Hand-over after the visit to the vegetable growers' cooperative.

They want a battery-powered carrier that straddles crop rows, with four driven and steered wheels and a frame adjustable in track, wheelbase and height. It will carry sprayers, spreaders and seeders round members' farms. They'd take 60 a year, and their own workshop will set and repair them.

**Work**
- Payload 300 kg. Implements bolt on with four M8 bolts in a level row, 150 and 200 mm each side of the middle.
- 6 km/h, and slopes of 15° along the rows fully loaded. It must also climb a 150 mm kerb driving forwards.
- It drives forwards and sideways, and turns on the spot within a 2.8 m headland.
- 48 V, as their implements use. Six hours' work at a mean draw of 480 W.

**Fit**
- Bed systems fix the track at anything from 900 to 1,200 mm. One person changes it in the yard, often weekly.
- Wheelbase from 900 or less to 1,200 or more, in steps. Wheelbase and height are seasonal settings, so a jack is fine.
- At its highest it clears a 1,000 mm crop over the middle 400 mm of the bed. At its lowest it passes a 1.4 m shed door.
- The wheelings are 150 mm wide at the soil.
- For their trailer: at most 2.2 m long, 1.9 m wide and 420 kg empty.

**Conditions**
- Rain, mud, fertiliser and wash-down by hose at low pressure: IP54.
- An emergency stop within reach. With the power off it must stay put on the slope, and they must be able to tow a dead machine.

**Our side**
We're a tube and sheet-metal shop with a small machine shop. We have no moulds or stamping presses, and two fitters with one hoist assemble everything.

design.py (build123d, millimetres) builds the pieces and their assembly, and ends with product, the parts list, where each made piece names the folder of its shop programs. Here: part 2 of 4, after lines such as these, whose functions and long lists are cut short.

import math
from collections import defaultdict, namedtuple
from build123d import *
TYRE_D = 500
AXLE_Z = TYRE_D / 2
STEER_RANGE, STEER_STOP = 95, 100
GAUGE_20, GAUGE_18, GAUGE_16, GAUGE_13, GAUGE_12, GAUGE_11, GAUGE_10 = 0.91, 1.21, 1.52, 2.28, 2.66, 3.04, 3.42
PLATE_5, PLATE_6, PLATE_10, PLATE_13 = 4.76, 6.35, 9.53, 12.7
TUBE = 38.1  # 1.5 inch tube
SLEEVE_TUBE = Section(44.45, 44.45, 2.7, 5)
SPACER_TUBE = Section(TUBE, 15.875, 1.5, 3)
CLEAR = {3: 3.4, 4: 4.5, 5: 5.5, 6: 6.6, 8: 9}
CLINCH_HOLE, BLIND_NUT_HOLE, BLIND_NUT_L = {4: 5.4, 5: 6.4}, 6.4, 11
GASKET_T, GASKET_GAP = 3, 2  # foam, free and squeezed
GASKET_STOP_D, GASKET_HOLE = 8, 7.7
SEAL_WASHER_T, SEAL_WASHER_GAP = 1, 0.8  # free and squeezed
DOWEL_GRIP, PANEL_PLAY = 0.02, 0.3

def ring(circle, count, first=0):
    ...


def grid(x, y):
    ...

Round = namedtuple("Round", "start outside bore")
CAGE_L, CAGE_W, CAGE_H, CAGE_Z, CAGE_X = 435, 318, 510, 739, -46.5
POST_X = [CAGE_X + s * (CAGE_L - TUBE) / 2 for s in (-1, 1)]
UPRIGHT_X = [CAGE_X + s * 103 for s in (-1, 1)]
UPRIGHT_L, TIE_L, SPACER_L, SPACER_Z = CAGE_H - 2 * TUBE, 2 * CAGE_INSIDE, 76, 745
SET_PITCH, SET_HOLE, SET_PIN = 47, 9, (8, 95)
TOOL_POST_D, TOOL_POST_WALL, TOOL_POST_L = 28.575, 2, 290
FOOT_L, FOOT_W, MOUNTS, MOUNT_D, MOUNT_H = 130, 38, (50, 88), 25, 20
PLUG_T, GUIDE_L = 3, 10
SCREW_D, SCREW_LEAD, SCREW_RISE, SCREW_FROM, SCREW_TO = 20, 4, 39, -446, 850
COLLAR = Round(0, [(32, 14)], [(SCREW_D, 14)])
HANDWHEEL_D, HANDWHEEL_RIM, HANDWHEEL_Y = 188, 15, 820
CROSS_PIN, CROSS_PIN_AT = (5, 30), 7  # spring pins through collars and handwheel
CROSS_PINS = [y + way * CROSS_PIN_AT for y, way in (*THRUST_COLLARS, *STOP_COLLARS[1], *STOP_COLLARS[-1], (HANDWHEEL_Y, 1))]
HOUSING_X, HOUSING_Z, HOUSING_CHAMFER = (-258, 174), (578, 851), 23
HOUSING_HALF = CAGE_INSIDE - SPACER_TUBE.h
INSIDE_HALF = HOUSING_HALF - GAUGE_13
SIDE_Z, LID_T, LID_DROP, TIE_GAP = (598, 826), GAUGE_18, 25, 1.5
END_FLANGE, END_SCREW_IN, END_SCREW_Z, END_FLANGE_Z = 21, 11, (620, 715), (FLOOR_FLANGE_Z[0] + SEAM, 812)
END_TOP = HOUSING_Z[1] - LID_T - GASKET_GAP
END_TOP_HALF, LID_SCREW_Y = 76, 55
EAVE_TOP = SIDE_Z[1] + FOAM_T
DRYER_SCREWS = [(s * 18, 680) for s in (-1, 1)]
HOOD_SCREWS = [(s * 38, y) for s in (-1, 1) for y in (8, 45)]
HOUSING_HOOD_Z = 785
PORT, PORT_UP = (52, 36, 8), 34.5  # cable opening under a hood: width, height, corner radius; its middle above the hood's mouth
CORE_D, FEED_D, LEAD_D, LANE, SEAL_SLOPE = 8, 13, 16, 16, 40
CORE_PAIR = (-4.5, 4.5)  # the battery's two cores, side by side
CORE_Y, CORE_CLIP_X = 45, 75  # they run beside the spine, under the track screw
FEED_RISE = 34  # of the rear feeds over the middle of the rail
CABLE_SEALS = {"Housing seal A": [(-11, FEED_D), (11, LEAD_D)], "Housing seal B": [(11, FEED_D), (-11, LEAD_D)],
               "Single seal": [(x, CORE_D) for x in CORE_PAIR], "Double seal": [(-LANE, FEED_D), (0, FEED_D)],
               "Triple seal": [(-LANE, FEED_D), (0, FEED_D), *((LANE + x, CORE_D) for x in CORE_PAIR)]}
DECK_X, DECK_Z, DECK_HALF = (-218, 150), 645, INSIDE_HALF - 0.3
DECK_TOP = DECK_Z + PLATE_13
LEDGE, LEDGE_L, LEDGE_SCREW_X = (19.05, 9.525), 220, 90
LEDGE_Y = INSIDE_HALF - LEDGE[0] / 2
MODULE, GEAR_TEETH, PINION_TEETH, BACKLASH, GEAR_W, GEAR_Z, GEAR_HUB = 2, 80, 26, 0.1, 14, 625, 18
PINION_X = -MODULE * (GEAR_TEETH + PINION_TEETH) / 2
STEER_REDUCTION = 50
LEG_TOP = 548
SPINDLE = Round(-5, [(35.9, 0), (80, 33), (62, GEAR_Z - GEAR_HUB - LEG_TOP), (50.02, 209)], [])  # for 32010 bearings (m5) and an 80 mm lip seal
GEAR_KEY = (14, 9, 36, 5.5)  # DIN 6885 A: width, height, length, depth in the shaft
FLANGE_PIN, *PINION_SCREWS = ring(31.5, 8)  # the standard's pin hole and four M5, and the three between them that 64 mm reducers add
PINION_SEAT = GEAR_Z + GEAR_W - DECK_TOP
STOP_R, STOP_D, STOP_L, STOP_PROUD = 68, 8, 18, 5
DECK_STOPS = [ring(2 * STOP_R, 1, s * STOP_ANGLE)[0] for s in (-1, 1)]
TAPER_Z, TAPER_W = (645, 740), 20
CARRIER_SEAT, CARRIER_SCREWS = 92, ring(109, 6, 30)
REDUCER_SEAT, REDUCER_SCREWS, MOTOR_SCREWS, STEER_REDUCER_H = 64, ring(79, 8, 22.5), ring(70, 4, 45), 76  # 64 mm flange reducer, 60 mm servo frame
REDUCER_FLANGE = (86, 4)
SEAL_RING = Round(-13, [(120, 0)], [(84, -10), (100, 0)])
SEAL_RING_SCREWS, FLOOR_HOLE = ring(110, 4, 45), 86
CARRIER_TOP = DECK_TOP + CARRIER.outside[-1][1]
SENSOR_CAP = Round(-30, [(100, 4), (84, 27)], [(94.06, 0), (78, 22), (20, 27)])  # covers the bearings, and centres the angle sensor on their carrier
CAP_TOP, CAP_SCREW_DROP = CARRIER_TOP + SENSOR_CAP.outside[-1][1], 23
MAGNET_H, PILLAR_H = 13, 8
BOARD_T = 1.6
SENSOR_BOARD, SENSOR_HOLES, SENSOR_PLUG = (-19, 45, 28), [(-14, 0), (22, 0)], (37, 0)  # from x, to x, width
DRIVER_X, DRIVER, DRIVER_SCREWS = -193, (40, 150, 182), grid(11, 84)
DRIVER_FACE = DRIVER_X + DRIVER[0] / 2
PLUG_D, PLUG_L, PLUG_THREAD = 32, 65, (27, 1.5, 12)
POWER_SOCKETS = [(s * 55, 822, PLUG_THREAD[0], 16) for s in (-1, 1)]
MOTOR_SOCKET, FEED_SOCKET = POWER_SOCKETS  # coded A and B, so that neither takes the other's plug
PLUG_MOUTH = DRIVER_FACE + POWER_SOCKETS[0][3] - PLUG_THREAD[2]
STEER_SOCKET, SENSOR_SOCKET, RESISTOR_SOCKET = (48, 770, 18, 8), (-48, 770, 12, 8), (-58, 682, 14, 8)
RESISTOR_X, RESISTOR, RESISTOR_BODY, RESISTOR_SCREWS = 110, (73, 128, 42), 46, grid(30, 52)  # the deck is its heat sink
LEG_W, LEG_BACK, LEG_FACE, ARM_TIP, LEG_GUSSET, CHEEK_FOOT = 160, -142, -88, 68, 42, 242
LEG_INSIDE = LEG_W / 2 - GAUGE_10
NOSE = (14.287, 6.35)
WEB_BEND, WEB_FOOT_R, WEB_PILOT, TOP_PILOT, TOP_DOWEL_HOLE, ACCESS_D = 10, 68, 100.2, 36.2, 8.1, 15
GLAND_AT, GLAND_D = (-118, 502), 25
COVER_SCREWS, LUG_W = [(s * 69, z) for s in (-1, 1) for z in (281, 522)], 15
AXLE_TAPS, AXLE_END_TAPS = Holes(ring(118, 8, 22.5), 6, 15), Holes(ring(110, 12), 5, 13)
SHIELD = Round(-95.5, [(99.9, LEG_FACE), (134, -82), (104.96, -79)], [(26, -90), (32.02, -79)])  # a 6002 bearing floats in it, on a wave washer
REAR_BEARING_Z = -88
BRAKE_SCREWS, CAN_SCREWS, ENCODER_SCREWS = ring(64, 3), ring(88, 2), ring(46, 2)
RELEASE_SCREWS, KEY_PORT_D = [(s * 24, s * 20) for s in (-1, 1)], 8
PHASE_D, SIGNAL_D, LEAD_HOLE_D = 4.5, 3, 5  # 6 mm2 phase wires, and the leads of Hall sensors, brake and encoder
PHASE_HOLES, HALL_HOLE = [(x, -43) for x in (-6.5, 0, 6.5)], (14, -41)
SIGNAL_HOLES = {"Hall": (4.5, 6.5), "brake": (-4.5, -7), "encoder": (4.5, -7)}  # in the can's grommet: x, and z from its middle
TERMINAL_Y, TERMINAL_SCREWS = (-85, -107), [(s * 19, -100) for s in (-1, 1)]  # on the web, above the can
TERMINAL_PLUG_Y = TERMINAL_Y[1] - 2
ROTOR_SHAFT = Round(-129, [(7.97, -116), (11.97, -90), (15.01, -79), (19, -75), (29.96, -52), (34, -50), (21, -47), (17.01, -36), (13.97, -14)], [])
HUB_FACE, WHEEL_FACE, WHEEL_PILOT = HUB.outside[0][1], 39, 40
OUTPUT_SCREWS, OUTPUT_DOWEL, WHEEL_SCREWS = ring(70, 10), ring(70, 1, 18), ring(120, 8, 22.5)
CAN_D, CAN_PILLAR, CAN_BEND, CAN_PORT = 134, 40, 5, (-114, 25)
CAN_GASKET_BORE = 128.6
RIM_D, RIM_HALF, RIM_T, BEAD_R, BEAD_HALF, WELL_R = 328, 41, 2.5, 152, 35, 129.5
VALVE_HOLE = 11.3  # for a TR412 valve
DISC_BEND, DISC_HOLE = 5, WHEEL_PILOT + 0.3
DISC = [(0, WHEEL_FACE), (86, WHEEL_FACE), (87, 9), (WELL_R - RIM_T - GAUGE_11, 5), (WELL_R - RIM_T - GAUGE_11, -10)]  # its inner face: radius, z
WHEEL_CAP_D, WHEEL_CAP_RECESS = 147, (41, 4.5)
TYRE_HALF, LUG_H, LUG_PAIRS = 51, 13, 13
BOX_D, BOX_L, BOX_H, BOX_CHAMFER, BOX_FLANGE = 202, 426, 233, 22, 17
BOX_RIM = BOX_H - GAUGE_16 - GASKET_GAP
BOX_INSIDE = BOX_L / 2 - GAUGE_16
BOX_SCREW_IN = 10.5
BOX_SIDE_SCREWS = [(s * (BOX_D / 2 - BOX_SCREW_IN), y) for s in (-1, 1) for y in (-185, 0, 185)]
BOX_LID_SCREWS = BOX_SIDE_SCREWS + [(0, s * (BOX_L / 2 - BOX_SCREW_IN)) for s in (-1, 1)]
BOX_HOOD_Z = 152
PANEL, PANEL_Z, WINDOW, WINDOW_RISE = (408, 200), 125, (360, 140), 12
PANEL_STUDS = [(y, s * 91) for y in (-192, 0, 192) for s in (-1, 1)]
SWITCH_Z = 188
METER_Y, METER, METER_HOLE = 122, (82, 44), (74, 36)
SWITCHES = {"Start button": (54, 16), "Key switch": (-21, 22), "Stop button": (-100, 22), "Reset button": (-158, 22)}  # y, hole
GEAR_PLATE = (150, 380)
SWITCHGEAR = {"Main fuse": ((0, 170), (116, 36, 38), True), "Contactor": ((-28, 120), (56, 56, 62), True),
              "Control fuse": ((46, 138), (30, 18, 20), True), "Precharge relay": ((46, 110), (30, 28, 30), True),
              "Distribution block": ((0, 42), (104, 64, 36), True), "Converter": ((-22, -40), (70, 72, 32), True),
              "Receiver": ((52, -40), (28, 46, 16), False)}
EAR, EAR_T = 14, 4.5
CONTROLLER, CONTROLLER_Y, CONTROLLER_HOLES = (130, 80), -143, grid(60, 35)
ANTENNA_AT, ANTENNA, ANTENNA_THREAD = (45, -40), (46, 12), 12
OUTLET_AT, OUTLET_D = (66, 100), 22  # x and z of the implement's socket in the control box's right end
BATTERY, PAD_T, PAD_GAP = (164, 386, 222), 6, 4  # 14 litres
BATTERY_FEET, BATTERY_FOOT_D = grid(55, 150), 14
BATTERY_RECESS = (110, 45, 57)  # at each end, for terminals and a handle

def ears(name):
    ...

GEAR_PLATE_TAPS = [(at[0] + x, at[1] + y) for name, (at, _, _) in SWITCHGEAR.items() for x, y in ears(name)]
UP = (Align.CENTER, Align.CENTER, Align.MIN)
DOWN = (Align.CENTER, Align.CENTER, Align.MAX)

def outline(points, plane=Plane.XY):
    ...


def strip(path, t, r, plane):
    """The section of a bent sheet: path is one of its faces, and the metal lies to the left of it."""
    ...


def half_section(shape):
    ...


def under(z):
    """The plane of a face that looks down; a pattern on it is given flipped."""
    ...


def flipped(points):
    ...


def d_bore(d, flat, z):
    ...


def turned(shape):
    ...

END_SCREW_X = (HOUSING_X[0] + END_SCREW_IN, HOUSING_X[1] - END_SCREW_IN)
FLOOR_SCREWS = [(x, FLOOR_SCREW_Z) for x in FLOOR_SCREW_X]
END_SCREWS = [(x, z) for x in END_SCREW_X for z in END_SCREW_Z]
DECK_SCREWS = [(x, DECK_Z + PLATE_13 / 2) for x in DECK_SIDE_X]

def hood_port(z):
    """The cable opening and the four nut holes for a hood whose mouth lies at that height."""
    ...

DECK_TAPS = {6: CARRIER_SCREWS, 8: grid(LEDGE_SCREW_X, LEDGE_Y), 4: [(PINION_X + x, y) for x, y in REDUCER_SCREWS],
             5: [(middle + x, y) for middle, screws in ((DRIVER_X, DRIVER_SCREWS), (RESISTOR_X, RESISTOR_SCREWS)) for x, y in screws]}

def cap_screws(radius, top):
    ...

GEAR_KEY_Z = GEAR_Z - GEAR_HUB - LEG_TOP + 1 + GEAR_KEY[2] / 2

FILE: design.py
def make_can_gasket():
    with BuildPart() as gasket:
        Cylinder(WEB_FOOT_R, GASKET_T, align=DOWN)
        Hole(CAN_GASKET_BORE / 2)
    return gasket.part


def make_wheel_disc():
    with BuildPart() as disc:
        revolve(strip(DISC, GAUGE_11, DISC_BEND, Plane.XZ), Axis.Z)
        Hole(DISC_HOLE / 2)
        with Locations(WHEEL_SCREWS):
            Hole(CLEAR[8] / 2)
    return disc.part


def make_wheel_cap():
    """Its underside is recessed over the wheel's pilot."""
    with BuildPart() as cap:
        Cylinder(WHEEL_CAP_D / 2, PLATE_6, align=UP)
        with Locations(under(0)):
            Hole(WHEEL_CAP_RECESS[0] / 2, WHEEL_CAP_RECESS[1])
        with Locations(WHEEL_SCREWS):
            Hole(CLEAR[8] / 2)
    return cap.part


# ================================================================ boxes
def box_section(inset=0):
    half = BOX_D / 2
    return [(-half, BOX_RIM - inset), (-half, BOX_CHAMFER), (BOX_CHAMFER - half, 0), (half - BOX_CHAMFER, 0), (half, BOX_CHAMFER), (half, BOX_RIM - inset)]


def box_shell():
    path = [(BOX_FLANGE - BOX_D / 2, BOX_RIM), *box_section(), (BOX_D / 2 - BOX_FLANGE, BOX_RIM)]
    with BuildPart() as shell:
        extrude(strip(path, GAUGE_16, GAUGE_16, Plane.XZ), BOX_INSIDE, both=True)
        with Locations(grid(*MOUNTS)):
            Hole(CLEAR[6] / 2, 5)
        with Locations([(x, y, BOX_RIM) for x, y in BOX_SIDE_SCREWS]):
            Hole(CLINCH_HOLE[5] / 2, 5)
    return shell.part


def make_battery_shell():
    plain = box_shell()
    with BuildPart() as shell:
        add(plain)
        with Locations(BATTERY_FEET):
            Hole(CLEAR[6] / 2, 5)
    return shell.part


def make_control_shell():
    plain = box_shell()
    with BuildPart() as shell:
        add(plain)
        with BuildSketch(Plane.YZ.offset(-BOX_D / 2)):
            with Locations((0, PANEL_Z + WINDOW_RISE)):
                RectangleRounded(*WINDOW, 6)
            with Locations([(y, PANEL_Z + z) for y, z in PANEL_STUDS]):
                Circle(CLEAR[4] / 2)
        extrude(amount=GAUGE_16, mode=Mode.SUBTRACT)
    return shell.part


def make_box_end():
    """x across, y up, flange toward +z."""
    bend = 2 * GAUGE_16 + 0.5
    half = BOX_D / 2 - BOX_FLANGE - 0.3
    with BuildPart() as end:
        extrude(outline(box_section()), GAUGE_16, dir=(0, 0, 1))
        with Locations((0, BOX_RIM)):
            Box(2 * (half + GAUGE_16), 2 * bend, 10, mode=Mode.SUBTRACT)
        extrude(strip([(BOX_RIM - 2 * bend, 0), (BOX_RIM, 0), (BOX_RIM, BOX_FLANGE)], GAUGE_16, GAUGE_16, Plane.YZ), half, both=True)
        extrude(hood_port(BOX_HOOD_Z), GAUGE_16, mode=Mode.SUBTRACT)
        with Locations(Location((0, BOX_RIM, BOX_SCREW_IN), (90, 0, 0))):
            Hole(CLINCH_HOLE[5] / 2, 5)
    return end.part


def make_socket_end():
    plain = make_box_end()
    with BuildPart() as end:
        add(plain)
        with Locations(OUTLET_AT):
            Hole((OUTLET_D + PANEL_PLAY) / 2)
    return end.part


def make_box_lid():
    with BuildPart() as lid:
        with BuildSketch():
            RectangleRounded(BOX_D, BOX_L, 2)
        extrude(amount=GAUGE_16)
        with Locations(BOX_LID_SCREWS):
            Hole(CLEAR[5] / 2)
    return lid.part


def make_control_lid():
    plain = make_box_lid()
    with BuildPart() as lid:
        add(plain)
        with Locations(ANTENNA_AT):
            Hole((ANTENNA_THREAD + PANEL_PLAY) / 2)
    return lid.part


def make_box_gasket():
    with BuildPart() as gasket:
        with BuildSketch():
            Rectangle(BOX_D - 6, BOX_L - 6)
            Rectangle(BOX_D - 2 * BOX_FLANGE, BOX_L - 2 * BOX_FLANGE, mode=Mode.SUBTRACT)
        extrude(amount=GASKET_T)
        with Locations(BOX_LID_SCREWS):
            Hole(GASKET_HOLE / 2)
    return gasket.part


def make_panel_gasket():
    with BuildPart() as gasket:
        with BuildSketch():
            Rectangle(PANEL[0] - 4, PANEL[1] - 4)
            with Locations((0, WINDOW_RISE)):
                RectangleRounded(*WINDOW, 6, mode=Mode.SUBTRACT)
        extrude(amount=GASKET_T)
        with Locations(PANEL_STUDS):
            Hole(GASKET_HOLE / 2)
    return gasket.part


def make_control_panel():
    """x along the robot's y, y up, its face at z = 0."""
    row = SWITCH_Z - PANEL_Z
    with BuildPart() as panel:
        with BuildSketch():
            RectangleRounded(*PANEL, 3)
            with Locations((METER_Y, row)):
                Rectangle(*METER_HOLE, mode=Mode.SUBTRACT)
        extrude(amount=GAUGE_16)
        for y, d in SWITCHES.values():
            with Locations((y, row)):
                Hole((d + PANEL_PLAY) / 2)
        with Locations(PANEL_STUDS):
            Hole(4 / 2)
    return panel.part


def make_gear_plate():
    with BuildPart() as plate:
        with BuildSketch():
            RectangleRounded(*GEAR_PLATE, 5)
        extrude(amount=PLATE_6)
        with Locations(grid(*MOUNTS)):
            Hole(CLEAR[6] / 2)
        with Locations(GEAR_PLATE_TAPS):
            Hole(4 / 2)
        with Locations([(x, CONTROLLER_Y + y) for x, y in CONTROLLER_HOLES]):
            Hole(3 / 2)
    return plate.part


def make_controller_board():
    with BuildPart() as board:
        Box(*CONTROLLER, BOARD_T, align=UP)
        with Locations(CONTROLLER_HOLES):
            Hole(3.2 / 2)
    return board.part


def make_battery_pad():
    with BuildPart() as pad:
        Box(BOX_D - 2 * BOX_CHAMFER - 6, BATTERY[1], PAD_T, align=UP)
        with Locations(grid(*MOUNTS) + BATTERY_FEET):
            Hole(BATTERY_FOOT_D / 2 + 1)
    return pad.part


BATTERY_Z = GAUGE_16 + PAD_GAP
CHARGE_FUSE_L, CHARGE_TERMINAL = 24, (12, BATTERY_RECESS[1] - BATTERY[1] / 2, BOX_HOOD_Z + PORT_UP + 6 - BATTERY_Z)


# ================================================================ bought: fasteners
def make_screw(standard, d, length):
    head, high, key = {"ISO4762": {3: (5.5, 3, 2.5), 4: (7, 4, 3), 5: (8.5, 5, 4), 6: (10, 6, 5), 8: (13, 8, 6)},
                       "ISO7380": {3: (5.7, 1.65, 2), 4: (7.6, 2.2, 2.5), 5: (9.5, 2.75, 3), 6: (10.5, 3.3, 4), 8: (14, 4.4, 5)},
                       "ISO4017": {8: (13, 5.3, 0)}}[standard][d]
    with BuildPart() as screw:
        Cylinder(d / 2, length, align=DOWN)
        if standard == "ISO4017":
            with BuildSketch():
                RegularPolygon(head / 2, 6, major_radius=False)
            extrude(amount=high)
        else:
            crown = [(head / 2, high)] if standard == "ISO4762" else [(head / 2, 0.2 * high), (0.4 * head, 0.6 * high), (0.25 * head, high)]
            revolve(outline([(0, 0), (head / 2, 0), *crown, (0, high)], Plane.XZ), Axis.Z)
            with BuildSketch(Plane.XY.offset(high)):
                RegularPolygon(key / 2, 6, major_radius=False)
            extrude(amount=-0.6 * high, mode=Mode.SUBTRACT)
    return screw.part


def make_nut(d, flats, high, flange=0):
    with BuildPart() as nut:
        with BuildSketch():
            RegularPolygon(flats / 2, 6, major_radius=False)
        extrude(amount=high)
        if flange:
            Cylinder(flange / 2, 1.5, align=UP)
        Hole(d / 2)
    return nut.part


def make_clinch_nut(d):
    with BuildPart() as nut:
        Cylinder({4: 7.9, 5: 8.7}[d] / 2, 2, align=UP)
        Cylinder(CLINCH_HOLE[d] / 2, 0.9, align=DOWN)
        Hole(d / 2)
    return nut.part


def make_blind_nut():
    # The sheet flows into an undercut in its shank, which is drawn plain
    with BuildPart() as nut:
        revolve(half_section(Round(-0.9, [(BLIND_NUT_HOLE, 0), (8, 2.2), (5.4, BLIND_NUT_L)], [])), Axis.Z)
        with Locations(under(-0.9)):
            Hole(4 / 2, BLIND_NUT_L - 1)
    return nut.part


def make_pin(d, length, bore=0):
    with BuildPart() as pin:
        Cylinder(d / 2, length, align=UP)
        if bore:
            Hole(bore / 2)
    return pin.part


def make_setting_pin():
    # A sprung ball near its tip keeps it in; the ball is left out
    return turned(Round(-SET_PIN[1], [(SET_PIN[0], 0), (14, 3)], []))


def make_conduit_clip():
    """Stands on z = 0, with the conduit along x."""
    middle = FEED_RISE - SLEEVE_TUBE.h / 2
    with BuildPart() as clip:
        with BuildSketch(Plane.YZ):
            with Locations((0, middle)):
                Circle(FEED_D / 2 + 2)
            Rectangle(8, middle, align=(Align.CENTER, Align.MIN))
            with Locations((0, middle)):
                Circle(FEED_D / 2, mode=Mode.SUBTRACT)
                Rectangle(FEED_D - 3, FEED_D, align=(Align.CENTER, Align.MIN), mode=Mode.SUBTRACT)
        extrude(amount=6, both=True)
        Box(28, 28, 2, align=UP)
    return clip.part


def make_core_clip():
    """Stands on z = 0, with the two cores along x, side by side in y."""
    middle = CORE_Y - TUBE / 2
    with BuildPart() as clip:
        with BuildSketch(Plane.YZ):
            with Locations((0, middle)):
                SlotCenterToCenter(CORE_PAIR[1] - CORE_PAIR[0], CORE_D + 4)
            Rectangle(8, middle, align=(Align.CENTER, Align.MIN))
            with Locations([(y, middle) for y in CORE_PAIR]):
                Circle(CORE_D / 2, mode=Mode.SUBTRACT)
                Rectangle(CORE_D - 2, CORE_D, align=(Align.CENTER, Align.MIN), mode=Mode.SUBTRACT)
        extrude(amount=6, both=True)
        Box(28, 28, 2, align=UP)
    return clip.part


def make_post_cap():
    bore = TOOL_POST_D - 2 * TOOL_POST_WALL
    return turned(Round(-12, [(bore + 0.08, 0), (TOOL_POST_D, PLUG_T)], []))


def make_key(size):
    """Stands along z, with its back at x = 0."""
    with BuildPart() as key:
        with BuildSketch(Plane.YZ):
            SlotOverall(size[2], size[0], rotation=90)
        extrude(amount=size[1])
    return key.part


def make_hex_stud(flats, high, d, stud, tap=0):
    with BuildPart() as piece:
        with BuildSketch():
            RegularPolygon(flats / 2, 6, major_radius=False)
        extrude(amount=high)
        Cylinder(d / 2, stud, align=DOWN)
        if tap:
            with Locations((0, 0, high)):
                Hole(d / 2, tap)
    return piece.part


def make_tube_plug(section, head=PLUG_T, taper=0):
    wide, high = (size - 2 * section.wall + 0.08 for size in section[:2])
    with BuildPart() as plug:
        with BuildSketch():
            RectangleRounded(section.w, section.h, section.r)
        extrude(amount=head, taper=taper)
        with BuildSketch():
            RectangleRounded(wide, high, section.r - section.wall + 0.04)
            Rectangle(wide - 4, high - 4, mode=Mode.SUBTRACT)
        extrude(amount=-14)
    return plug.part


# ================================================================ bought: track screw
def make_track_screw():
    # Its trapezoidal threads are drawn plain
    with BuildPart() as screw:
        Cylinder(SCREW_D / 2, SCREW_TO - SCREW_FROM, align=UP)
        with Locations([Location((0, 0, y - SCREW_FROM), (90, 0, 0)) for y in CROSS_PINS]):
            Hole(CROSS_PIN[0] / 2)
    return screw.part


def make_collar():
    with BuildPart() as collar:
        revolve(half_section(COLLAR), Axis.Z)
        with Locations(Location((0, 0, CROSS_PIN_AT), (90, 0, 0))):
            Hole(CROSS_PIN[0] / 2)
    return collar.part


GRIP_AT = (*ring(HANDWHEEL_D - HANDWHEEL_RIM, 1, 128)[0], 45)


def make_handwheel():
    rim = (HANDWHEEL_D - HANDWHEEL_RIM) / 2
    with BuildPart() as spoke:
        with BuildSketch(Plane.XZ.offset(12)):
            with Locations((0, 16)):
                Ellipse(9, 5)
        with BuildSketch(Plane.XZ.offset(rim)):
            with Locations((0, 26)):
                Ellipse(6, 3.5)
        loft()
    with BuildPart() as wheel:
        revolve(half_section(Round(0, [(32, 14), (38, 32)], [(SCREW_D, SCREW_TO - HANDWHEEL_Y), (8, 32)])), Axis.Z)
        with Locations((0, 0, 26)):
            Torus(rim, HANDWHEEL_RIM / 2)
        with PolarLocations(0, 3):
            add(spoke.part)
        with Locations((*GRIP_AT[:2], 26)):
            Cylinder(8, 27, align=UP)
        with Locations(Location(GRIP_AT, (0, 90, 0))):
            Cylinder(5, 10, align=UP, mode=Mode.SUBTRACT)
        with Locations(Location((0, 0, CROSS_PIN_AT), (90, 0, 0))):
            Hole(CROSS_PIN[0] / 2, 20)
    return wheel.part


def make_handwheel_grip():
    """Folded across the wheel."""
    with BuildPart() as grip:
        revolve(outline([(0, 0), (5, 0), (5, 14), (9, 22), (11, 62), (9, 80), (0, 82)], Plane.XZ), Axis.Z)
    return grip.part


# ================================================================ bought: steering drive
def make_taper_cone():
    with BuildPart() as cone:
        revolve(outline([(25.5, 0), (31, 0), (31, 2), (37.95, 4.5), (35.15, 19), (29, 19), (29, TAPER_W), (25.5, TAPER_W), (25, 19.5), (25, 0.5)], Plane.XZ), Axis.Z)
    return cone.part


def make_taper_cup():
    with BuildPart() as cup:
        revolve(outline([(38, 4.5), (40, 4.5), (40, 19.5), (39.5, TAPER_W), (35, TAPER_W)], Plane.XZ), Axis.Z)
    return cup.part


def make_locknut():
    with BuildPart() as nut:
        revolve(half_section(Round(0, [(62, 2), (70, 14)], [(50, 14)])), Axis.Z)
        with PolarLocations(35, 4):
            Box(5, 6, 40, mode=Mode.SUBTRACT)
    return nut.part


def make_lip_seal(bore, outside, wide):
    """Its rubber jacket is 0.2 larger than its seat."""
    a, b = bore / 2, outside / 2 + 0.1
    with BuildPart() as seal:
        revolve(outline([(a + 2, 0), (b, 0), (b, wide), (b - 2, wide), (b - 2, 2), (a + 4, 2), (a + 2.5, wide - 2), (a + 1, wide - 2), (a - 0.3, wide - 3.5), (a + 1.5, 3)], Plane.XZ), Axis.Z)
    return seal.part


def make_steering_reducer():
    """Its output flange runs in two bearings of its own, close over the pinion."""
    with BuildPart() as case:
        revolve(half_section(Round(-7, [(REDUCER_SEAT - 0.02, 0), REDUCER_FLANGE, (68, 52), (60, 54)], [(40.1, 0), (56, 40), (50, 54)])), Axis.Z)
        with BuildSketch(Plane.XY.offset(52)):
            RectangleRounded(62, 62, 5)
            Circle(25, mode=Mode.SUBTRACT)
        extrude(amount=STEER_REDUCER_H - 52)
        with Locations(REDUCER_SCREWS):
            Hole(CLEAR[4] / 2, 10)
        with Locations([(x, y, STEER_REDUCER_H) for x, y in MOTOR_SCREWS]):
            Hole(2.5, 12)
    return case.part


def make_steering_output():
    with BuildPart() as flange:
        revolve(half_section(Round(PINION_SEAT, [(40, 0.2), (55.8, 39.8)], [])), Axis.Z)
        with Locations(under(PINION_SEAT)):
            Hole(20 / 2, 4)
            with Locations(PINION_SCREWS):
                Hole(2.5, 9)
            with Locations(FLANGE_PIN):
                Hole(2.5, 6)
    return flange.part


def make_reducer_input(shape, flat_from, mouth):
    """Sun shaft with a socket for a 14 mm shaft with a flat."""
    with BuildPart() as sleeve:
        revolve(half_section(shape), Axis.Z)
        extrude(d_bore(14, 6, flat_from), mouth - flat_from, mode=Mode.SUBTRACT)
    return sleeve.part


def make_steering_motor():
    with BuildPart() as motor:
        with BuildSketch():
            RectangleRounded(60, 60, 4)
        extrude(amount=8)
        with BuildSketch(Plane.XY.offset(8)):
            Rectangle(60, 60)
            with Locations(grid(30, 30)):
                RectangleRounded(21, 21, 5, mode=Mode.SUBTRACT)
        extrude(amount=92)
        Cylinder(49.98 / 2, 3, align=DOWN)
        with Locations((36, 0, 84)):
            Box(12, 26, 18)
        with Locations((0, 0, 8)):
            Cylinder(16, 70, align=UP, mode=Mode.SUBTRACT)
        Hole(7.55, 9)
        with Locations(MOTOR_SCREWS):
            Hole(CLEAR[5] / 2, 9)
    return motor.part


def make_steering_rotor():
    with BuildPart() as rotor:
        revolve(half_section(Round(-5, [(15, 8.2), (31, 77.8)], [])), Axis.Z)
        extrude(d_bore(14, 6, -5), -22)
    return rotor.part


def make_servo_driver():
    deep, wide, high = DRIVER
    with BuildPart() as driver:
        Box(deep, wide, high, align=UP)
        Box(deep, wide + 36, 4, align=UP)
        with Locations([(-deep / 2, 10 * k, 80) for k in range(-6, 7)]):
            Box(16, 6, 130, mode=Mode.SUBTRACT)
        for y, z, d, length in (*POWER_SOCKETS, STEER_SOCKET, SENSOR_SOCKET, RESISTOR_SOCKET):
            with Locations(Location((deep / 2, y, z - DECK_TOP), (0, 90, 0))):
                Cylinder(d / 2, length, align=UP)
        with Locations(DRIVER_SCREWS):
            Hole(CLEAR[5] / 2)
    return driver.part


def make_power_plug():
    """Its mouth is at z = 0. It is wired after its cable has been drawn in."""
    with BuildPart() as plug:
        revolve(half_section(Round(0, [(PLUG_D, 20), (28, 48), (24, PLUG_L)], [])), Axis.Z)
        with Locations(under(0)):
            Hole(PLUG_THREAD[0] / 2, PLUG_THREAD[2])
    return plug.part


def make_brake_resistor():
    wide, length, high = RESISTOR
    with BuildPart() as resistor:
        Box(wide, length, 4, align=UP)
        Box(RESISTOR_BODY, length, high, align=UP)
        with Locations([(8 * k, 0, high) for k in range(-2, 3)]):
            Box(4, length, 12, mode=Mode.SUBTRACT)
        with Locations(RESISTOR_SCREWS):
            Hole(CLEAR[5] / 2)
    return resistor.part


def make_dryer():
    with BuildPart() as cartridge:
        Box(60, 26, 12, align=UP)
        with Locations([(x, 0) for x, _ in DRYER_SCREWS]):
            Hole(2, 9)
    return cartridge.part


def make_cable_seal(name):
    """Its holes slope as the cables do that rise under the hood."""
    wide, high, r = PORT
    with BuildPart() as grommet:
        with BuildSketch(Plane.XY.offset(-2)):
            RectangleRounded(wide + 5, high + 5, r + 2.5)
        extrude(amount=GAUGE_16 + 4)
        for x, d in CABLE_SEALS[name]:
            with Locations(Location((x, 0, 0), (-SEAL_SLOPE, 0, 0))):
                Hole(d / 2)
        with BuildSketch():
            Rectangle(wide + 10, high + 10)
            RectangleRounded(*PORT, mode=Mode.SUBTRACT)
        extrude(amount=GAUGE_16, mode=Mode.SUBTRACT)
    return grommet.part


# ================================================================ bought: wheel drive
def make_stator():
    return turned(Round(-78, [(78, -73), (105, -54), (78, -49)], [(66, -73), (63, -54), (66, -49)]))


def make_rotor():
    return turned(Round(-74, [(62, -52)], [(30, -52)]))


def make_ring(bore, outside, wide):
    return turned(Round(0, [(outside, wide)], [(bore, wide)]))


def make_floating_bearing(inner):
    """One ring of the 6002, whose outer ring is located only by its balls."""
    if inner:
        return turned(Round(0, [(20.4, 3.45), (19.2, 5.55), (20.4, 9)], [(15, 9)]))
    return turned(Round(0, [(32, 9)], [(20.5, 3.5), (19.3, 5.5), (20.5, 9)]))


def make_wave_washer():
    """Four waves, whose crests stand 0.2 into the bearing that they press."""
    half, t = 15.8, 0.35
    waves = [(half * k / 2, 0 if k % 2 else REAR_BEARING_Z - SHIELD.bore[0][1] + 0.2 - t) for k in range(-2, 3)]
    with BuildPart() as washer:
        with BuildSketch(Plane.XZ):
            with BuildLine():
                for rise in (0, t):
                    Spline([(x, z + rise) for x, z in waves], tangents=[(1, 0)] * len(waves))
                for x, z in (waves[0], waves[-1]):
                    Line((x, z), (x, z + t))
            make_face()
        extrude(amount=half, both=True)
        Cylinder(31.4 / 2, 10, mode=Mode.INTERSECT)
        Hole(26.5 / 2)
    return washer.part


WHEEL_REDUCER_FLANGE = (128, 22)


def make_wheel_reducer():
    with BuildPart() as case:
        revolve(half_section(Round(-33, [(99.97, 17), WHEEL_REDUCER_FLANGE, (94, 26)], [(26.2, -26), (88, 14), (84.2, 26)])), Axis.Z)
        with Locations(AXLE_END_TAPS.at):
            Hole(CLEAR[5] / 2)
    return case.part


def make_wheel_output():
    """It floats along the axle, and passes torque only: the hub's bearings take the wheel's thrust."""
    with BuildPart() as flange:
        revolve(half_section(Round(-6, [(86, 13.8), (84, HUB_FACE), (23.98, HUB_FACE + 4)], [])), Axis.Z)
        with Locations([(x, y, HUB_FACE) for x, y in OUTPUT_SCREWS]):
            Hole(3, 13)
        with Locations([(x, y, HUB_FACE) for x, y in OUTPUT_DOWEL]):
            Hole(3, 8)
    return flange.part


BRAKE_Z, ENCODER_Z = SHIELD.start - 20, SHIELD.start - 35
ENCODER_SET_L, ENCODER_SET_Z = 3, -122  # the set screw in the encoder's hub
ENCODER_SET = Location((0, ROTOR_SHAFT.outside[0][0] / 2 + ENCODER_SET_L, ENCODER_SET_Z), (-90, 0, 0))


def make_brake():
    with BuildPart() as brake:
        revolve(half_section(Round(BRAKE_Z, [(74, SHIELD.start)], [(22, -103), (56, -98), (22, SHIELD.start)])), Axis.Z)
        with Locations(BRAKE_SCREWS):
            Hole(CLEAR[4] / 2, 200)
        with Locations([(x, y, BRAKE_Z) for x, y in ENCODER_SCREWS]):
            Hole(1.5, 7)
        with Locations([(x, y, BRAKE_Z) for x, y in RELEASE_SCREWS]):
            Cylinder(3.5, BRAKE_Z - ENCODER_Z, align=DOWN)
        with BuildSketch(Plane.XY.offset(ENCODER_Z)):
            with Locations(RELEASE_SCREWS):
                RegularPolygon(2, 6, major_radius=False)
        extrude(amount=4, mode=Mode.SUBTRACT)
    return brake.part


def make_brake_disc():
    with BuildPart() as disc:
        revolve(half_section(Round(-110, [(20, -102.85), (54, -98.15)], [])), Axis.Z)
        extrude(d_bore(12, 5, -110), 12, mode=Mode.SUBTRACT)
    return disc.part


def make_encoder():
    with BuildPart() as encoder:
        revolve(half_section(Round(ENCODER_Z, [(38, BRAKE_Z - 3), (53, BRAKE_Z)], [(10, -127), (32, -119), (14, BRAKE_Z)])), Axis.Z)
        with Locations(ENCODER_SCREWS):
            Hole(CLEAR[3] / 2, 200)
        with Locations(ENCODER_SET):
            Cylinder(CLEAR[3] / 2, 20, align=UP, mode=Mode.SUBTRACT)
    return encoder.part


def make_encoder_disc():
    with BuildPart() as disc:
        revolve(half_section(Round(-126.7, [(30, -125), (14, -119.3)], [(8, -119.3)])), Axis.Z)
        with Locations(ENCODER_SET):
            Hole(3 / 2, ENCODER_SET_L + 1)
    return disc.part


def make_set_screw():
    with BuildPart() as screw:
        Cylinder(3 / 2, ENCODER_SET_L, align=DOWN)
    return screw.part


def make_motor_terminal():
    """Lies on the web at z = 0, with its socket upward."""
    low, high = TERMINAL_Y
    axis = CAN_PORT[0] - LEG_FACE + PLATE_6
    with BuildPart() as block:
        with Locations((0, TERMINAL_SCREWS[0][1])):
            Box(50, 14, EAR_T, align=DOWN)
        with Locations((0, (low + high) / 2)):
            Box(28, low - high, 15 - axis, align=DOWN)
        with Locations(Location((0, high, axis), (90, 0, 0))):
            Cylinder(PLUG_THREAD[0] / 2, high - TERMINAL_PLUG_Y + PLUG_THREAD[2], align=UP)
        with Locations(TERMINAL_SCREWS):
            Hole(CLEAR[4] / 2)
    return block.part


def make_gland():
    """M25x1.5, for a 16 mm lead."""
    with BuildPart() as gland:
        revolve(half_section(Round(-9, [(GLAND_D, 0), (31, 4), (24, 7), (30, 24), (24, 29)], [(LEAD_D, 29)])), Axis.Z)
    return gland.part


def make_can_grommet():
    """x across, y along the axle."""
    with BuildPart() as grommet:
        revolve(half_section(Round(-5, [(29, -2.8), (CAN_PORT[1], 0.1), (29, 2.5)], [])), Axis.Z)
        with Locations([(x, 0) for x, _ in PHASE_HOLES]):
            Hole(PHASE_D / 2)
        with Locations(list(SIGNAL_HOLES.values())):
            Hole(SIGNAL_D / 2)
    return grommet.part


def make_key_port():
    # The slit in its membrane is left out
    return turned(Round(-GAUGE_16 - 1.5, [(KEY_PORT_D + 3, -GAUGE_16), (KEY_PORT_D, 0), (KEY_PORT_D + 3, 1.5)], []))


WELL_SIDE = [(BEAD_R, 21), (WELL_R, 14)]
VALVE_AT = Location(((BEAD_R + WELL_R) / 2, 0, (WELL_SIDE[0][1] + WELL_SIDE[1][1]) / 2), (0, -math.degrees(math.atan2(WELL_SIDE[0][1] - WELL_SIDE[1][1], BEAD_R - WELL_R)), 0))


def make_rim_band():
    side = [(RIM_D / 2, RIM_HALF), (RIM_D / 2, BEAD_HALF), (BEAD_R, BEAD_HALF), *WELL_SIDE]
    with BuildPart() as rim:
        revolve(strip([(r, -z) for r, z in side] + side[::-1], RIM_T, 1.5, Plane.XZ), Axis.Z)
        with Locations(VALVE_AT * Pos(0, 0, 5)):
            Hole(VALVE_HOLE / 2, 8)
    return rim.part


def make_valve():
    return turned(Round(-4, [(15, 0), (VALVE_HOLE, RIM_T), (13, RIM_T + 2), (9, 12), (7, 20), (8.5, 28)], []))


def make_tyre():
    crown = TYRE_D / 2
    side = [(crown, 14), (crown - 3, 32), (crown - 8, 45), (crown - 15, TYRE_HALF), (crown - 34, TYRE_HALF + 0.5), (crown - 38, 44), (crown - 27, 39), (crown - 18, 19)]
    hook = [(-20, 60), (19, 60), (19, 36), (40, 4), (40, -12), (21, -12), (-20, 34)]
    block = [(-18, 60), (19, 60), (19, 36), (12, 24), (-10, 24), (-18, 34)]
    with BuildPart() as tread:
        revolve(outline(side + [(r, -z) for r, z in side[::-1]], Plane.XZ), Axis.Z, 90)
    lugs = []
    for shape, turn in ((hook, 0), (block, 0.5), (flipped(hook), 0.5), (flipped(block), 0)):
        with BuildPart() as lug:
            extrude(outline(shape, Plane((0, 0, 0), (-1, 1, 0), (1, 1, 0))), crown + 5, dir=(1, 1, 0))
            add(tread.part, mode=Mode.INTERSECT)
        lugs += [lug.part.rotate(Axis.Z, 360 * (k + turn) / LUG_PAIRS, transform=True) for k in range(LUG_PAIRS)]
    with BuildPart() as tyre:
        with BuildSketch(Plane.XZ):
            with BuildLine():
                for s in (-1, 1):
                    Polyline((crown - 31, s * 36), (196, s * 42), (BEAD_R + 14, s * 28), (BEAD_R, s * 23), (BEAD_R, s * (BEAD_HALF - 2)), (BEAD_R + 2, s * BEAD_HALF), (RIM_D / 2, s * BEAD_HALF), (RIM_D / 2 + 1, s * 42))
                    ThreePointArc((RIM_D / 2 + 1, s * 42), (197, s * TYRE_HALF), (crown - 24, s * 45))
                    Line((crown - 24, s * 45), (crown - LUG_H, s * 21))
                    Line((crown - 31, s * 36), (crown - 22, s * 18))
                Line((crown - LUG_H, -21), (crown - LUG_H, 21))
                Line((crown - 22, -18), (crown - 22, 18))
            make_face()
        revolve(axis=Axis.Z)
        add(lugs)
    return tyre.part


# ================================================================ bought: in and on the boxes
def make_rubber_mount():
    with BuildPart() as mount:
        Cylinder(MOUNT_D / 2, MOUNT_H, align=UP)
        Cylinder(3, 8, align=DOWN)
        with Locations((0, 0, MOUNT_H)):
            Hole(3, 10)
    return mount.part


def make_switchgear(name):
    _, (w, l, h), along_x = SWITCHGEAR[name]
    with BuildPart() as unit:
        with BuildSketch():
            RectangleRounded(w, l, 20 if name == "Contactor" else 3)
        extrude(amount=h)
        Box(*((w + 2 * EAR, 16) if along_x else (16, l + 2 * EAR)), EAR_T, align=UP)
        with Locations(ears(name)):
            Hole(CLEAR[4] / 2)
    return unit.part


def make_meter():
    """Snaps into the panel; its bezel stands on z = 0."""
    with BuildPart() as meter:
        Box(*METER, 5, align=UP)
        with Locations((0, 0, 5)):
            Box(METER[0] - 14, METER[1] - 14, 2, mode=Mode.SUBTRACT)
        Box(METER_HOLE[0] - 0.2, METER_HOLE[1] - 0.2, 24, align=DOWN)
        extrude(barbs(METER_HOLE[0]), 6, both=True)
    return meter.part


def barbs(wide):
    return outline([(-wide / 2 - 0.5, -GAUGE_16), (wide / 2 + 0.5, -GAUGE_16), (wide / 2 - 0.2, -8), (0.2 - wide / 2, -8)], Plane.XZ)


def make_charge_socket():
    wide, high, r = PORT
    with BuildPart() as socket:
        with BuildSketch():
            RectangleRounded(wide + 5, high + 5, r + 2.5)
        extrude(amount=3)
        with BuildSketch():
            RectangleRounded(wide - 0.2, high - 0.2, r)
        extrude(amount=-16)
        with Locations((0, -12, 13)):
            Box(36, 52, 20)
        extrude(barbs(wide), 6, both=True)
    return socket.part


def make_switch(name):
    d = SWITCHES[name][1]
    front = {"Start button": [(19, 2), (12, 5)], "Key switch": [(28, 5), (18, 16)], "Reset button": [(30, 5), (22, 12)], "Stop button": [(28, 14), (40, 26), (32, 30)]}[name]
    return turned(Round(-42, [(d - 2, -14), (d, 0), *front], []))


def make_stop_plate():
    with BuildPart() as plate:
        with BuildSketch():
            RectangleRounded(72, 58, 8)
        extrude(amount=3)
        Hole(SWITCHES["Stop button"][1] / 2)
    return plate.part

def make_battery():
    """Stands on four tapped feet. A handle spans the recess at each end."""
    _, length, high = BATTERY
    wide, deep, drop = BATTERY_RECESS
    with BuildPart() as battery:
        Box(*BATTERY, align=UP)
        fillet(battery.edges(), 4)
        with Locations([(0, s * length / 2, high) for s in (-1, 1)]):
            Box(wide, 2 * deep, 2 * drop, mode=Mode.SUBTRACT)
        with Locations([Location((0, s * (length / 2 - 12), high - 8), (0, 90, 0)) for s in (-1, 1)]):
            Cylinder(7, wide)
        with Locations(BATTERY_FEET):
            Cylinder(BATTERY_FOOT_D / 2, PAD_GAP, align=DOWN)
        with Locations(under(-PAD_GAP)):
            with Locations(BATTERY_FEET):
                Hole(3, 12)
        with Locations(Location(CHARGE_TERMINAL, (90, 0, 0))):
            Hole(3, 10)
    return battery.part


def make_antenna():
    d, high = ANTENNA
    return turned(Round(-12, [(ANTENNA_THREAD, 0), (d, high - 4), (d - 8, high)], []))


def make_outlet():
    return turned(Round(-28, [(OUTLET_D - 2, -14), (OUTLET_D, 0), (30, 4), (27, 18)], []))


# ================================================================ where each copy goes, and in what order
PLACES, BODIES = defaultdict(list), defaultdict(list)
JOINS, JOINTS, COUPLES, STOPS, DRIVES, CABLES, WHEELS = [], [], [], [], [], [], []
X, Y, Z = Vector(1, 0, 0), Vector(0, 1, 0), Vector(0, 0, 1)


def at(origin, z=Z, x=None):
    """A place with its own z along z, and its own x along x."""
    return Location(Plane(origin, x or (Y if abs(z.X) > 0.5 else X), z))


def facing(points, level, way=1):
    """Places on a pattern at that level, looking up or down."""
    return [at((x, y, level), Z * way) for x, y in points]


class Bench:
    """Puts copies together in one frame of reference, and keeps the steps."""

    def __init__(self, frame, body, steps=None):
        self.frame, self.body, self.steps = frame, body, [] if steps is None else steps

    def within(self, place):
        return Bench(self.frame * place, self.body, self.steps)

    def aside(self, body=None):
        return Bench(self.frame, body or self.body)

    def point(self, *xyz):
        return (self.frame * Pos(*xyz)).position

    def way(self, v):
        return self.point(*v) - self.point(0, 0, 0)

    def copy(self, piece, place, body=None):
        PLACES[piece].append(self.frame * place)
        BODIES[body or self.body].append(name := f"{piece}-{len(PLACES[piece])}")
        return name

    def step(self, names, way, travel):
        self.steps.append({"put": names, "from": listed(self.way(way)), "travel": travel} if self.steps else {"put": names})

    def put(self, piece, places, way=None, travel=60, body=None, **joins):
        """Without a way, each copy comes along its own z. Joins are given as kind=copy or kind=[copies]."""
        names, lots = [], defaultdict(list)
        for place in places if isinstance(places, list) else [places]:
            names.append(self.copy(piece, place, body))
            lots[tuple(listed(way or Plane(place).z_dir))].append(names[-1])
        for own_way, lot in lots.items():
            self.step(lot, own_way, travel)
        for kind, others in joins.items():
            JOINS.extend([name, other, kind] for name in names for other in (others if isinstance(others, list) else [others]))
        return names if isinstance(places, list) else names[0]

    def unit(self, parts, place, way, travel=60):
        """The parts of one bought unit, as (piece, body)."""
        self.step(names := [self.copy(piece, place, body) for piece, body in parts], way, travel)
        return names

    def take(self, name, other, way, travel):
        self.steps.append({"group": name, "steps": other.steps})
        self.step(["@" + name], way, travel)

    def joint(self, name, kind, on, moves, point, axis, **more):
        JOINTS.append({"name": name, "type": kind, "on": on, "moves": moves, "at": listed(self.point(*point)), "axis": listed(self.way(axis)), **more})

    def path(self, *points, body=None):
        """Corners of a cable; a fourth number is the radius there."""
        return [(body or self.body, self.point(*p[:3]), *p[3:]) for p in points]


def listed(v):
    return [round(c, 4) + 0.0 for c in v]


def join(kind, *pairs):
    JOINS.extend([a, b, kind] for a, b in pairs)


def cable(d, corners, finish="black plastic"):
    """A cable along straight runs between (body, point) corners, with the corners rounded."""
    points = [corner[1] for corner in corners]
    ways = [(b - a).normalized() for a, b in zip(points, points[1:])]
    runs = [(b - a).length for a, b in zip(points, points[1:])]
    slants = [0, *(math.tan(math.radians(a.get_angle(b)) / 2) for a, b in zip(ways, ways[1:])), 0]
    through = [[corners[0][0], listed(points[0]), listed(ways[0])]]
    for k in range(1, len(points) - 1):
        radius = min((*corners[k], 3.45 * d)[2], *(0.98 * runs[i] / (slants[i] + slants[i + 1]) for i in (k - 1, k)))
        through += [[corners[k][0], listed(points[k] + ways[i] * (s * radius * slants[k])), listed(ways[i])] for i, s in ((k - 1, -1), (k, 1))]
    CABLES.append({"d": d, "finish": finish, "through": through + [[corners[-1][0], listed(points[-1]), listed(ways[-1])]]})


def hood_nuts(wall, plate, mouth):
    """wall: a bench whose z = 0 is the outer face of that plate, with +z inward."""
    wall.put("Blind nut M4", facing([(x, mouth + y) for x, y in HOOD_SCREWS], GAUGE_16), travel=15, press=plate)


def hood_on(wall, plate, mouth, port):
    if port in CABLE_SEALS:
        wall.put(port, Pos(0, mouth + PORT_UP, 0), -Z, 20, snap=plate)
    else:
        wall.put(port, at((0, mouth + PORT_UP, 0), -Z, -X), -Z, 30, snap=plate)
    wall.put("Hood", at((0, mouth, 0), -Z, -X), travel=40)
    wall.put("Hood screw", facing([(x, mouth + y) for x, y in HOOD_SCREWS], -GAUGE_18, -1), travel=15)


def lid_screws(bench, points, level):
    bench.put("Sealing washer", facing(points, level), travel=15)
    bench.put("Cover screw", facing(points, level + SEAL_WASHER_GAP), travel=15)


def build_cage(bench, name):
    """Two ladder-like sides, each with its side plate, tied together; all MIG welded."""
    sides = []
    for s in (-1, 1):
        side, y, middle = bench.aside(), s * (CAGE_W - TUBE) / 2, CAGE_Z + CAGE_H / 2
        low = side.put("Cage sill", at((CAGE_X, y, CAGE_Z + TUBE / 2), X, -Z))
        uprights = side.put("Cage upright", [at((x, y, middle), Z, X * s) for x in UPRIGHT_X], Z, 50, weld=low)
        high = side.put("Cage bar", at((CAGE_X, y, CAGE_Z + CAGE_H - TUBE / 2), X, Z), Z, 50, weld=uprights)
        posts = [side.put("Cage post", at((x, y, middle), Z, X * e), X * e, 60, weld=[low, high]) for x, e in zip(POST_X, (-1, 1))]
        wall = side.aside()
        plate = wall.put("Side plate", at((0, s * (HOUSING_HALF - GAUGE_13 / 2), 0), -Y))
        wall.put("Ledge", Pos(0, s * LEDGE_Y, DECK_TOP), Y * -s, 40, weld=plate)
        spacers = wall.put("Cage spacer", [Pos(x, s * (HOUSING_HALF + SPACER_TUBE.h / 2), SPACER_Z + SPACER_L / 2) for x in UPRIGHT_X], Y * s, 40, weld=plate)
        side.take(f"{name} wall {len(sides) + 1}", wall, Y * -s, 40)
        join("weld", *zip(spacers, uprights))
        sides.append((side, low, high, uprights, posts))
    bench.take(f"{name} side 1", sides[0][0], -Y, 100)
    bench.take(f"{name} side 2", sides[1][0], Y, 100)
    for k, x in enumerate(UPRIGHT_X):
        bench.put("Cage tie", at((x, 0, HOUSING_Z[1] + TIE_GAP + TUBE / 2), Y, -X), Z, 420, weld=[side[3][k] for side in sides])
    bench.put("Cage tie", [at((x, 0, CAGE_Z + CAGE_H - TUBE / 2), Y, -X) for x in UPRIGHT_X], Z, 60, weld=[side[2] for side in sides])
    return sides


def build_steering(bench, name, leg):
    """Servo motor and planetary reducer on a deck, beside the spindle, with the spur pair below the deck."""
    cage, pinion_body, rotor_body = bench.body, f"{name} pinion", f"{name} steering rotor"
    spindle = bench.put("Spindle", Pos(0, 0, LEG_TOP), body=leg)
    bench.put("Gear key", Pos(SPINDLE.outside[-1][0] / 2 - GEAR_KEY[3], 0, LEG_TOP + GEAR_KEY_Z), X, 20, leg, press=spindle)
    gear = bench.put("Steering gear", Pos(0, 0, GEAR_Z), Z, 160, leg)
    lug = bench.put("Stop pin", Pos(STOP_R, 0, GEAR_Z + GEAR_W + STOP_PROUD - STOP_L), Z, 20, leg, press=gear)
    lower = bench.unit([("Taper cone", leg), ("Taper cup", cage)], Pos(0, 0, TAPER_Z[0]), Z, 130)

    top = bench.aside()
    deck = top.put("Deck", Pos(0, 0, DECK_Z))
    stops = top.put("Stop pin", facing(DECK_STOPS, DECK_Z - STOP_PROUD), -Z, 20, press=deck)
    carrier = top.put("Bearing carrier", Pos(0, 0, DECK_TOP), Z, 20)
    top.put("Carrier screw", facing(CARRIER_SCREWS, DECK_TOP + 10), travel=90)
    drive = top.within(Pos(PINION_X, 0, DECK_TOP))
    reducer = [drive.copy("Steering reducer", Pos()), drive.copy("Steering reducer input", Pos(), rotor_body), drive.copy("Steering reducer output", Rot(0, 0, 180 / PINION_TEETH), pinion_body)]
    drive.step(reducer, Z, 50)
    drive.put("Reducer screw", facing(REDUCER_SCREWS, REDUCER_FLANGE[1]), travel=90)
    flange = drive.within(Pos(0, 0, PINION_SEAT - GEAR_W) * Rot(0, 0, 180 / PINION_TEETH))
    pinion = flange.put("Pinion", Pos(), -Z, 40, pinion_body)
    flange.put("Pinion screw", facing(PINION_SCREWS, 0, -1), None, 30, pinion_body)
    motor = drive.unit([("Steering motor", cage), ("Steering motor rotor", rotor_body)], Pos(0, 0, STEER_REDUCER_H), Z, 40)
    drive.put("Motor screw", facing(MOTOR_SCREWS, STEER_REDUCER_H + 8), travel=115)
    bench.take(f"{name} deck", top, Z, 150)

    upper = bench.unit([("Taper cone", leg), ("Taper cup", cage)], at((0, 0, TAPER_Z[1]), -Z), Z, 50)
    join("press", (lower[0], spindle), (upper[0], spindle), (lower[1], carrier), (upper[1], carrier))
    bench.put("Locknut", Pos(0, 0, TAPER_Z[1]), Z, 30, leg)
    bench.put("Magnet screw", Pos(0, 0, LEG_TOP + SPINDLE.outside[-1][1]), Z, 15, leg)
    sensor, board_z = bench.aside(), CAP_TOP + PILLAR_H
    sensor.put("Sensor cap", Pos(0, 0, CARRIER_TOP))
    sensor.put("Board pillar", facing(SENSOR_HOLES, CAP_TOP), travel=15)
    sensor.put("Sensor board", Pos(0, 0, board_z), travel=20)
    sensor.put("Board screw", facing(SENSOR_HOLES, board_z + BOARD_T), travel=12)
    bench.take(f"{name} sensor", sensor, Z, 110)
    bench.put("Switchgear screw", cap_screws(SENSOR_CAP.outside[0][0] / 2, CARRIER_TOP), travel=20)
    for piece, middle, holes, travel in (("Servo driver", DRIVER_X, DRIVER_SCREWS, 30), ("Brake resistor", RESISTOR_X, RESISTOR_SCREWS, 50)):
        bench.put(piece, Pos(middle, 0, DECK_TOP), X * math.copysign(1, middle), 80)
        bench.put("Deck screw", facing([(middle + x, y) for x, y in holes], DECK_TOP + 4), travel=travel)

    bench.joint(f"{name} steering", "hinge", cage, leg, (0, 0, LEG_TOP), Z, range=[-STEER_RANGE, STEER_RANGE])
    bench.joint(pinion_body, "hinge", cage, pinion_body, (PINION_X, 0, GEAR_Z), Z)
    bench.joint(rotor_body, "hinge", cage, rotor_body, (PINION_X, 0, DECK_TOP + STEER_REDUCER_H), Z)
    COUPLES.append({"follows": pinion_body, "drive": f"{name} steering", "ratio": -GEAR_TEETH / PINION_TEETH, "between": [pinion, gear]})
    COUPLES.append({"follows": rotor_body, "drive": pinion_body, "ratio": STEER_REDUCTION, "between": reducer[1:], "unit": True})
    # 1.27 N m through 154:1 gives 176 N m. The driver stops at 170, which is 56 N m at the reducer, and 2.3 kN or 65 N m of tilt on its flange.
    DRIVES.append({"joint": f"{name} steering", "by": motor, "rated": 150, "peak": 170, "speed": 90, "brake": False})

    steer, angle, chopper = ((DRIVER_FACE + length, y, z) for y, z, _, length in (STEER_SOCKET, SENSOR_SOCKET, RESISTOR_SOCKET))
    socket_z, over = DECK_TOP + STEER_REDUCER_H + 84, board_z + 26
    cable(8, bench.path(steer, (-20, *steer[1:]), (-20, 0, socket_z), (PINION_X + 42, 0, socket_z)), "orange plastic")
    cable(4, bench.path(angle, (-60, *angle[1:]), (0, angle[1], over), (*SENSOR_PLUG, over), (*SENSOR_PLUG, board_z + BOARD_T)))
    cable(6, bench.path(chopper, (RESISTOR_X - RESISTOR_BODY / 2, *chopper[1:])))


def close_housing(bench, name, seal):
    """Foam closes the ends and the eaves, and the screwed laps of floor and ends are set in sealant.
    The lid slides out under the ties; from the lowest height the cage is first set one hole higher, or the end sleeve is in its way."""
    bench.put("Ledge screw", facing(DECK_TAPS[8], DECK_TOP + LEDGE[1]), travel=210)
    for piece, (y, z, _, _) in (("Power plug", MOTOR_SOCKET), ("Feed plug", FEED_SOCKET)):
        bench.put(piece, at((PLUG_MOUTH, y, z), X), travel=360)
    for s in (-1, 1):
        wall = nearest("Side plate", *bench.point(0, s * HOUSING_HALF, 0))
        bench.put("Eave gasket", at((sum(HOUSING_X) / 2, s * INSIDE_HALF, (END_FLANGE_Z[1] + EAVE_TOP) / 2), Y * -s), X, 440, glue=wall)
    bench.put("Side screw M6", [at((x, s * HOUSING_HALF, z), Y * s) for s in (-1, 1) for x, z in DECK_SCREWS], travel=25)
    pan = bench.aside()
    floor = pan.put("Housing floor", Pos(0, 0, HOUSING_Z[0]))
    pan.put("Clinch nut M5", [at((x, s * (INSIDE_HALF - GAUGE_16), z), Y * -s) for s in (-1, 1) for x, z in FLOOR_SCREWS], travel=10, press=floor)
    pan.put("Clinch nut M4", facing(SEAL_RING_SCREWS, HOUSING_Z[0] + GAUGE_16), travel=10, press=floor)
    sealed = pan.aside()
    seal_ring = sealed.put("Seal ring", Pos(0, 0, HOUSING_Z[0]))
    sealed.put("Neck seal", Pos(0, 0, HOUSING_Z[0] + SEAL_RING.bore[0][1]), Z, 20, press=seal_ring)
    pan.take(f"{name} seal", sealed, -Z, 20)
    pan.put("Seal ring screw", facing(SEAL_RING_SCREWS, HOUSING_Z[0] + SEAL_RING.start, -1), travel=25)
    bench.take(f"{name} floor", pan, -Z, 90)
    for piece, x, s in (("Housing end", HOUSING_X[0], 1), ("Cable end", HOUSING_X[1], -1)):
        end = bench.aside().within(at((x, 0, 0), X * s, Y * s))
        plate = end.put(piece, Pos())
        end.put("Clinch nut M5", [at((e * (INSIDE_HALF - GAUGE_16), z, END_SCREW_IN), X * -e) for e in (-1, 1) for z in END_SCREW_Z], travel=10, press=plate)
        end.put("Clinch nut M5", [at((e * LID_SCREW_Y, END_TOP - GAUGE_16, END_SCREW_IN), -Y) for e in (-1, 1)], travel=10, press=plate)
        end.put("End gasket", Pos(0, 0, GAUGE_16), travel=25, glue=plate)
        end.put("Lid gasket", at((0, END_TOP, END_SCREW_IN), Y), travel=10, glue=plate)
        end.put("Gasket stop", [at((e * LID_SCREW_Y, END_TOP, END_SCREW_IN), Y) for e in (-1, 1)], travel=10)
        if s < 0:
            hood_nuts(end, plate, HOUSING_HOOD_Z)
            hood_on(end, plate, HOUSING_HOOD_Z, seal)
            end.put("Dryer", Pos(0, DRYER_SCREWS[0][1], GAUGE_16), travel=30)
            end.put("Hood screw", facing(DRYER_SCREWS, 0, -1), travel=15)
        bench.take(f"{name} {piece.lower()}", end, X * -s, 60)
    bench.put("Cover screw", [at((x, s * HOUSING_HALF, z), Y * s) for s in (-1, 1) for x, z in FLOOR_SCREWS + END_SCREWS], travel=15)
    lid = bench.copy("Housing lid", Pos(0, 0, HOUSING_Z[1]))
    bench.steps.append({"put": [lid], "path": [listed(Z * 1.2), listed(bench.way(X * -460))]})
    lid_screws(bench, [(x, s * LID_SCREW_Y) for x in END_SCREW_X for s in (-1, 1)], HOUSING_Z[1])


def build_leg(bench, name, inward):
    """inward: the side, along the leg's x, that its lead comes from."""
    fork = bench.aside()
    web = fork.put("Leg web", Pos(0, 0, AXLE_Z))
    nose = fork.put("Leg nose", Pos(0, ARM_TIP - NOSE[1] / 2, LEG_TOP - PLATE_10 - NOSE[0] / 2), Z, 30, weld=web)
    top = fork.put("Leg top", Pos(0, 0, LEG_TOP), Z, 30, weld=nose)
    for s in (-1, 1):
        cheek = fork.put("Gland cheek" if s == inward else "Leg cheek", at((s * (LEG_W - GAUGE_10) / 2, 0, 0), X), X * s, 30, weld=[web, top])
        fork.put("Cover lug", [at((x, LEG_BACK + PLATE_6 / 2, z), Y, X * s) for x, z in COVER_SCREWS if x * s > 0], -Y, 20, weld=cheek)
    fork.put("Leg gland", at((inward * LEG_INSIDE, *GLAND_AT), X * -inward), travel=20)
    fork.put("Gland nut", at((inward * LEG_W / 2, *GLAND_AT), X * inward), travel=15)
    return fork
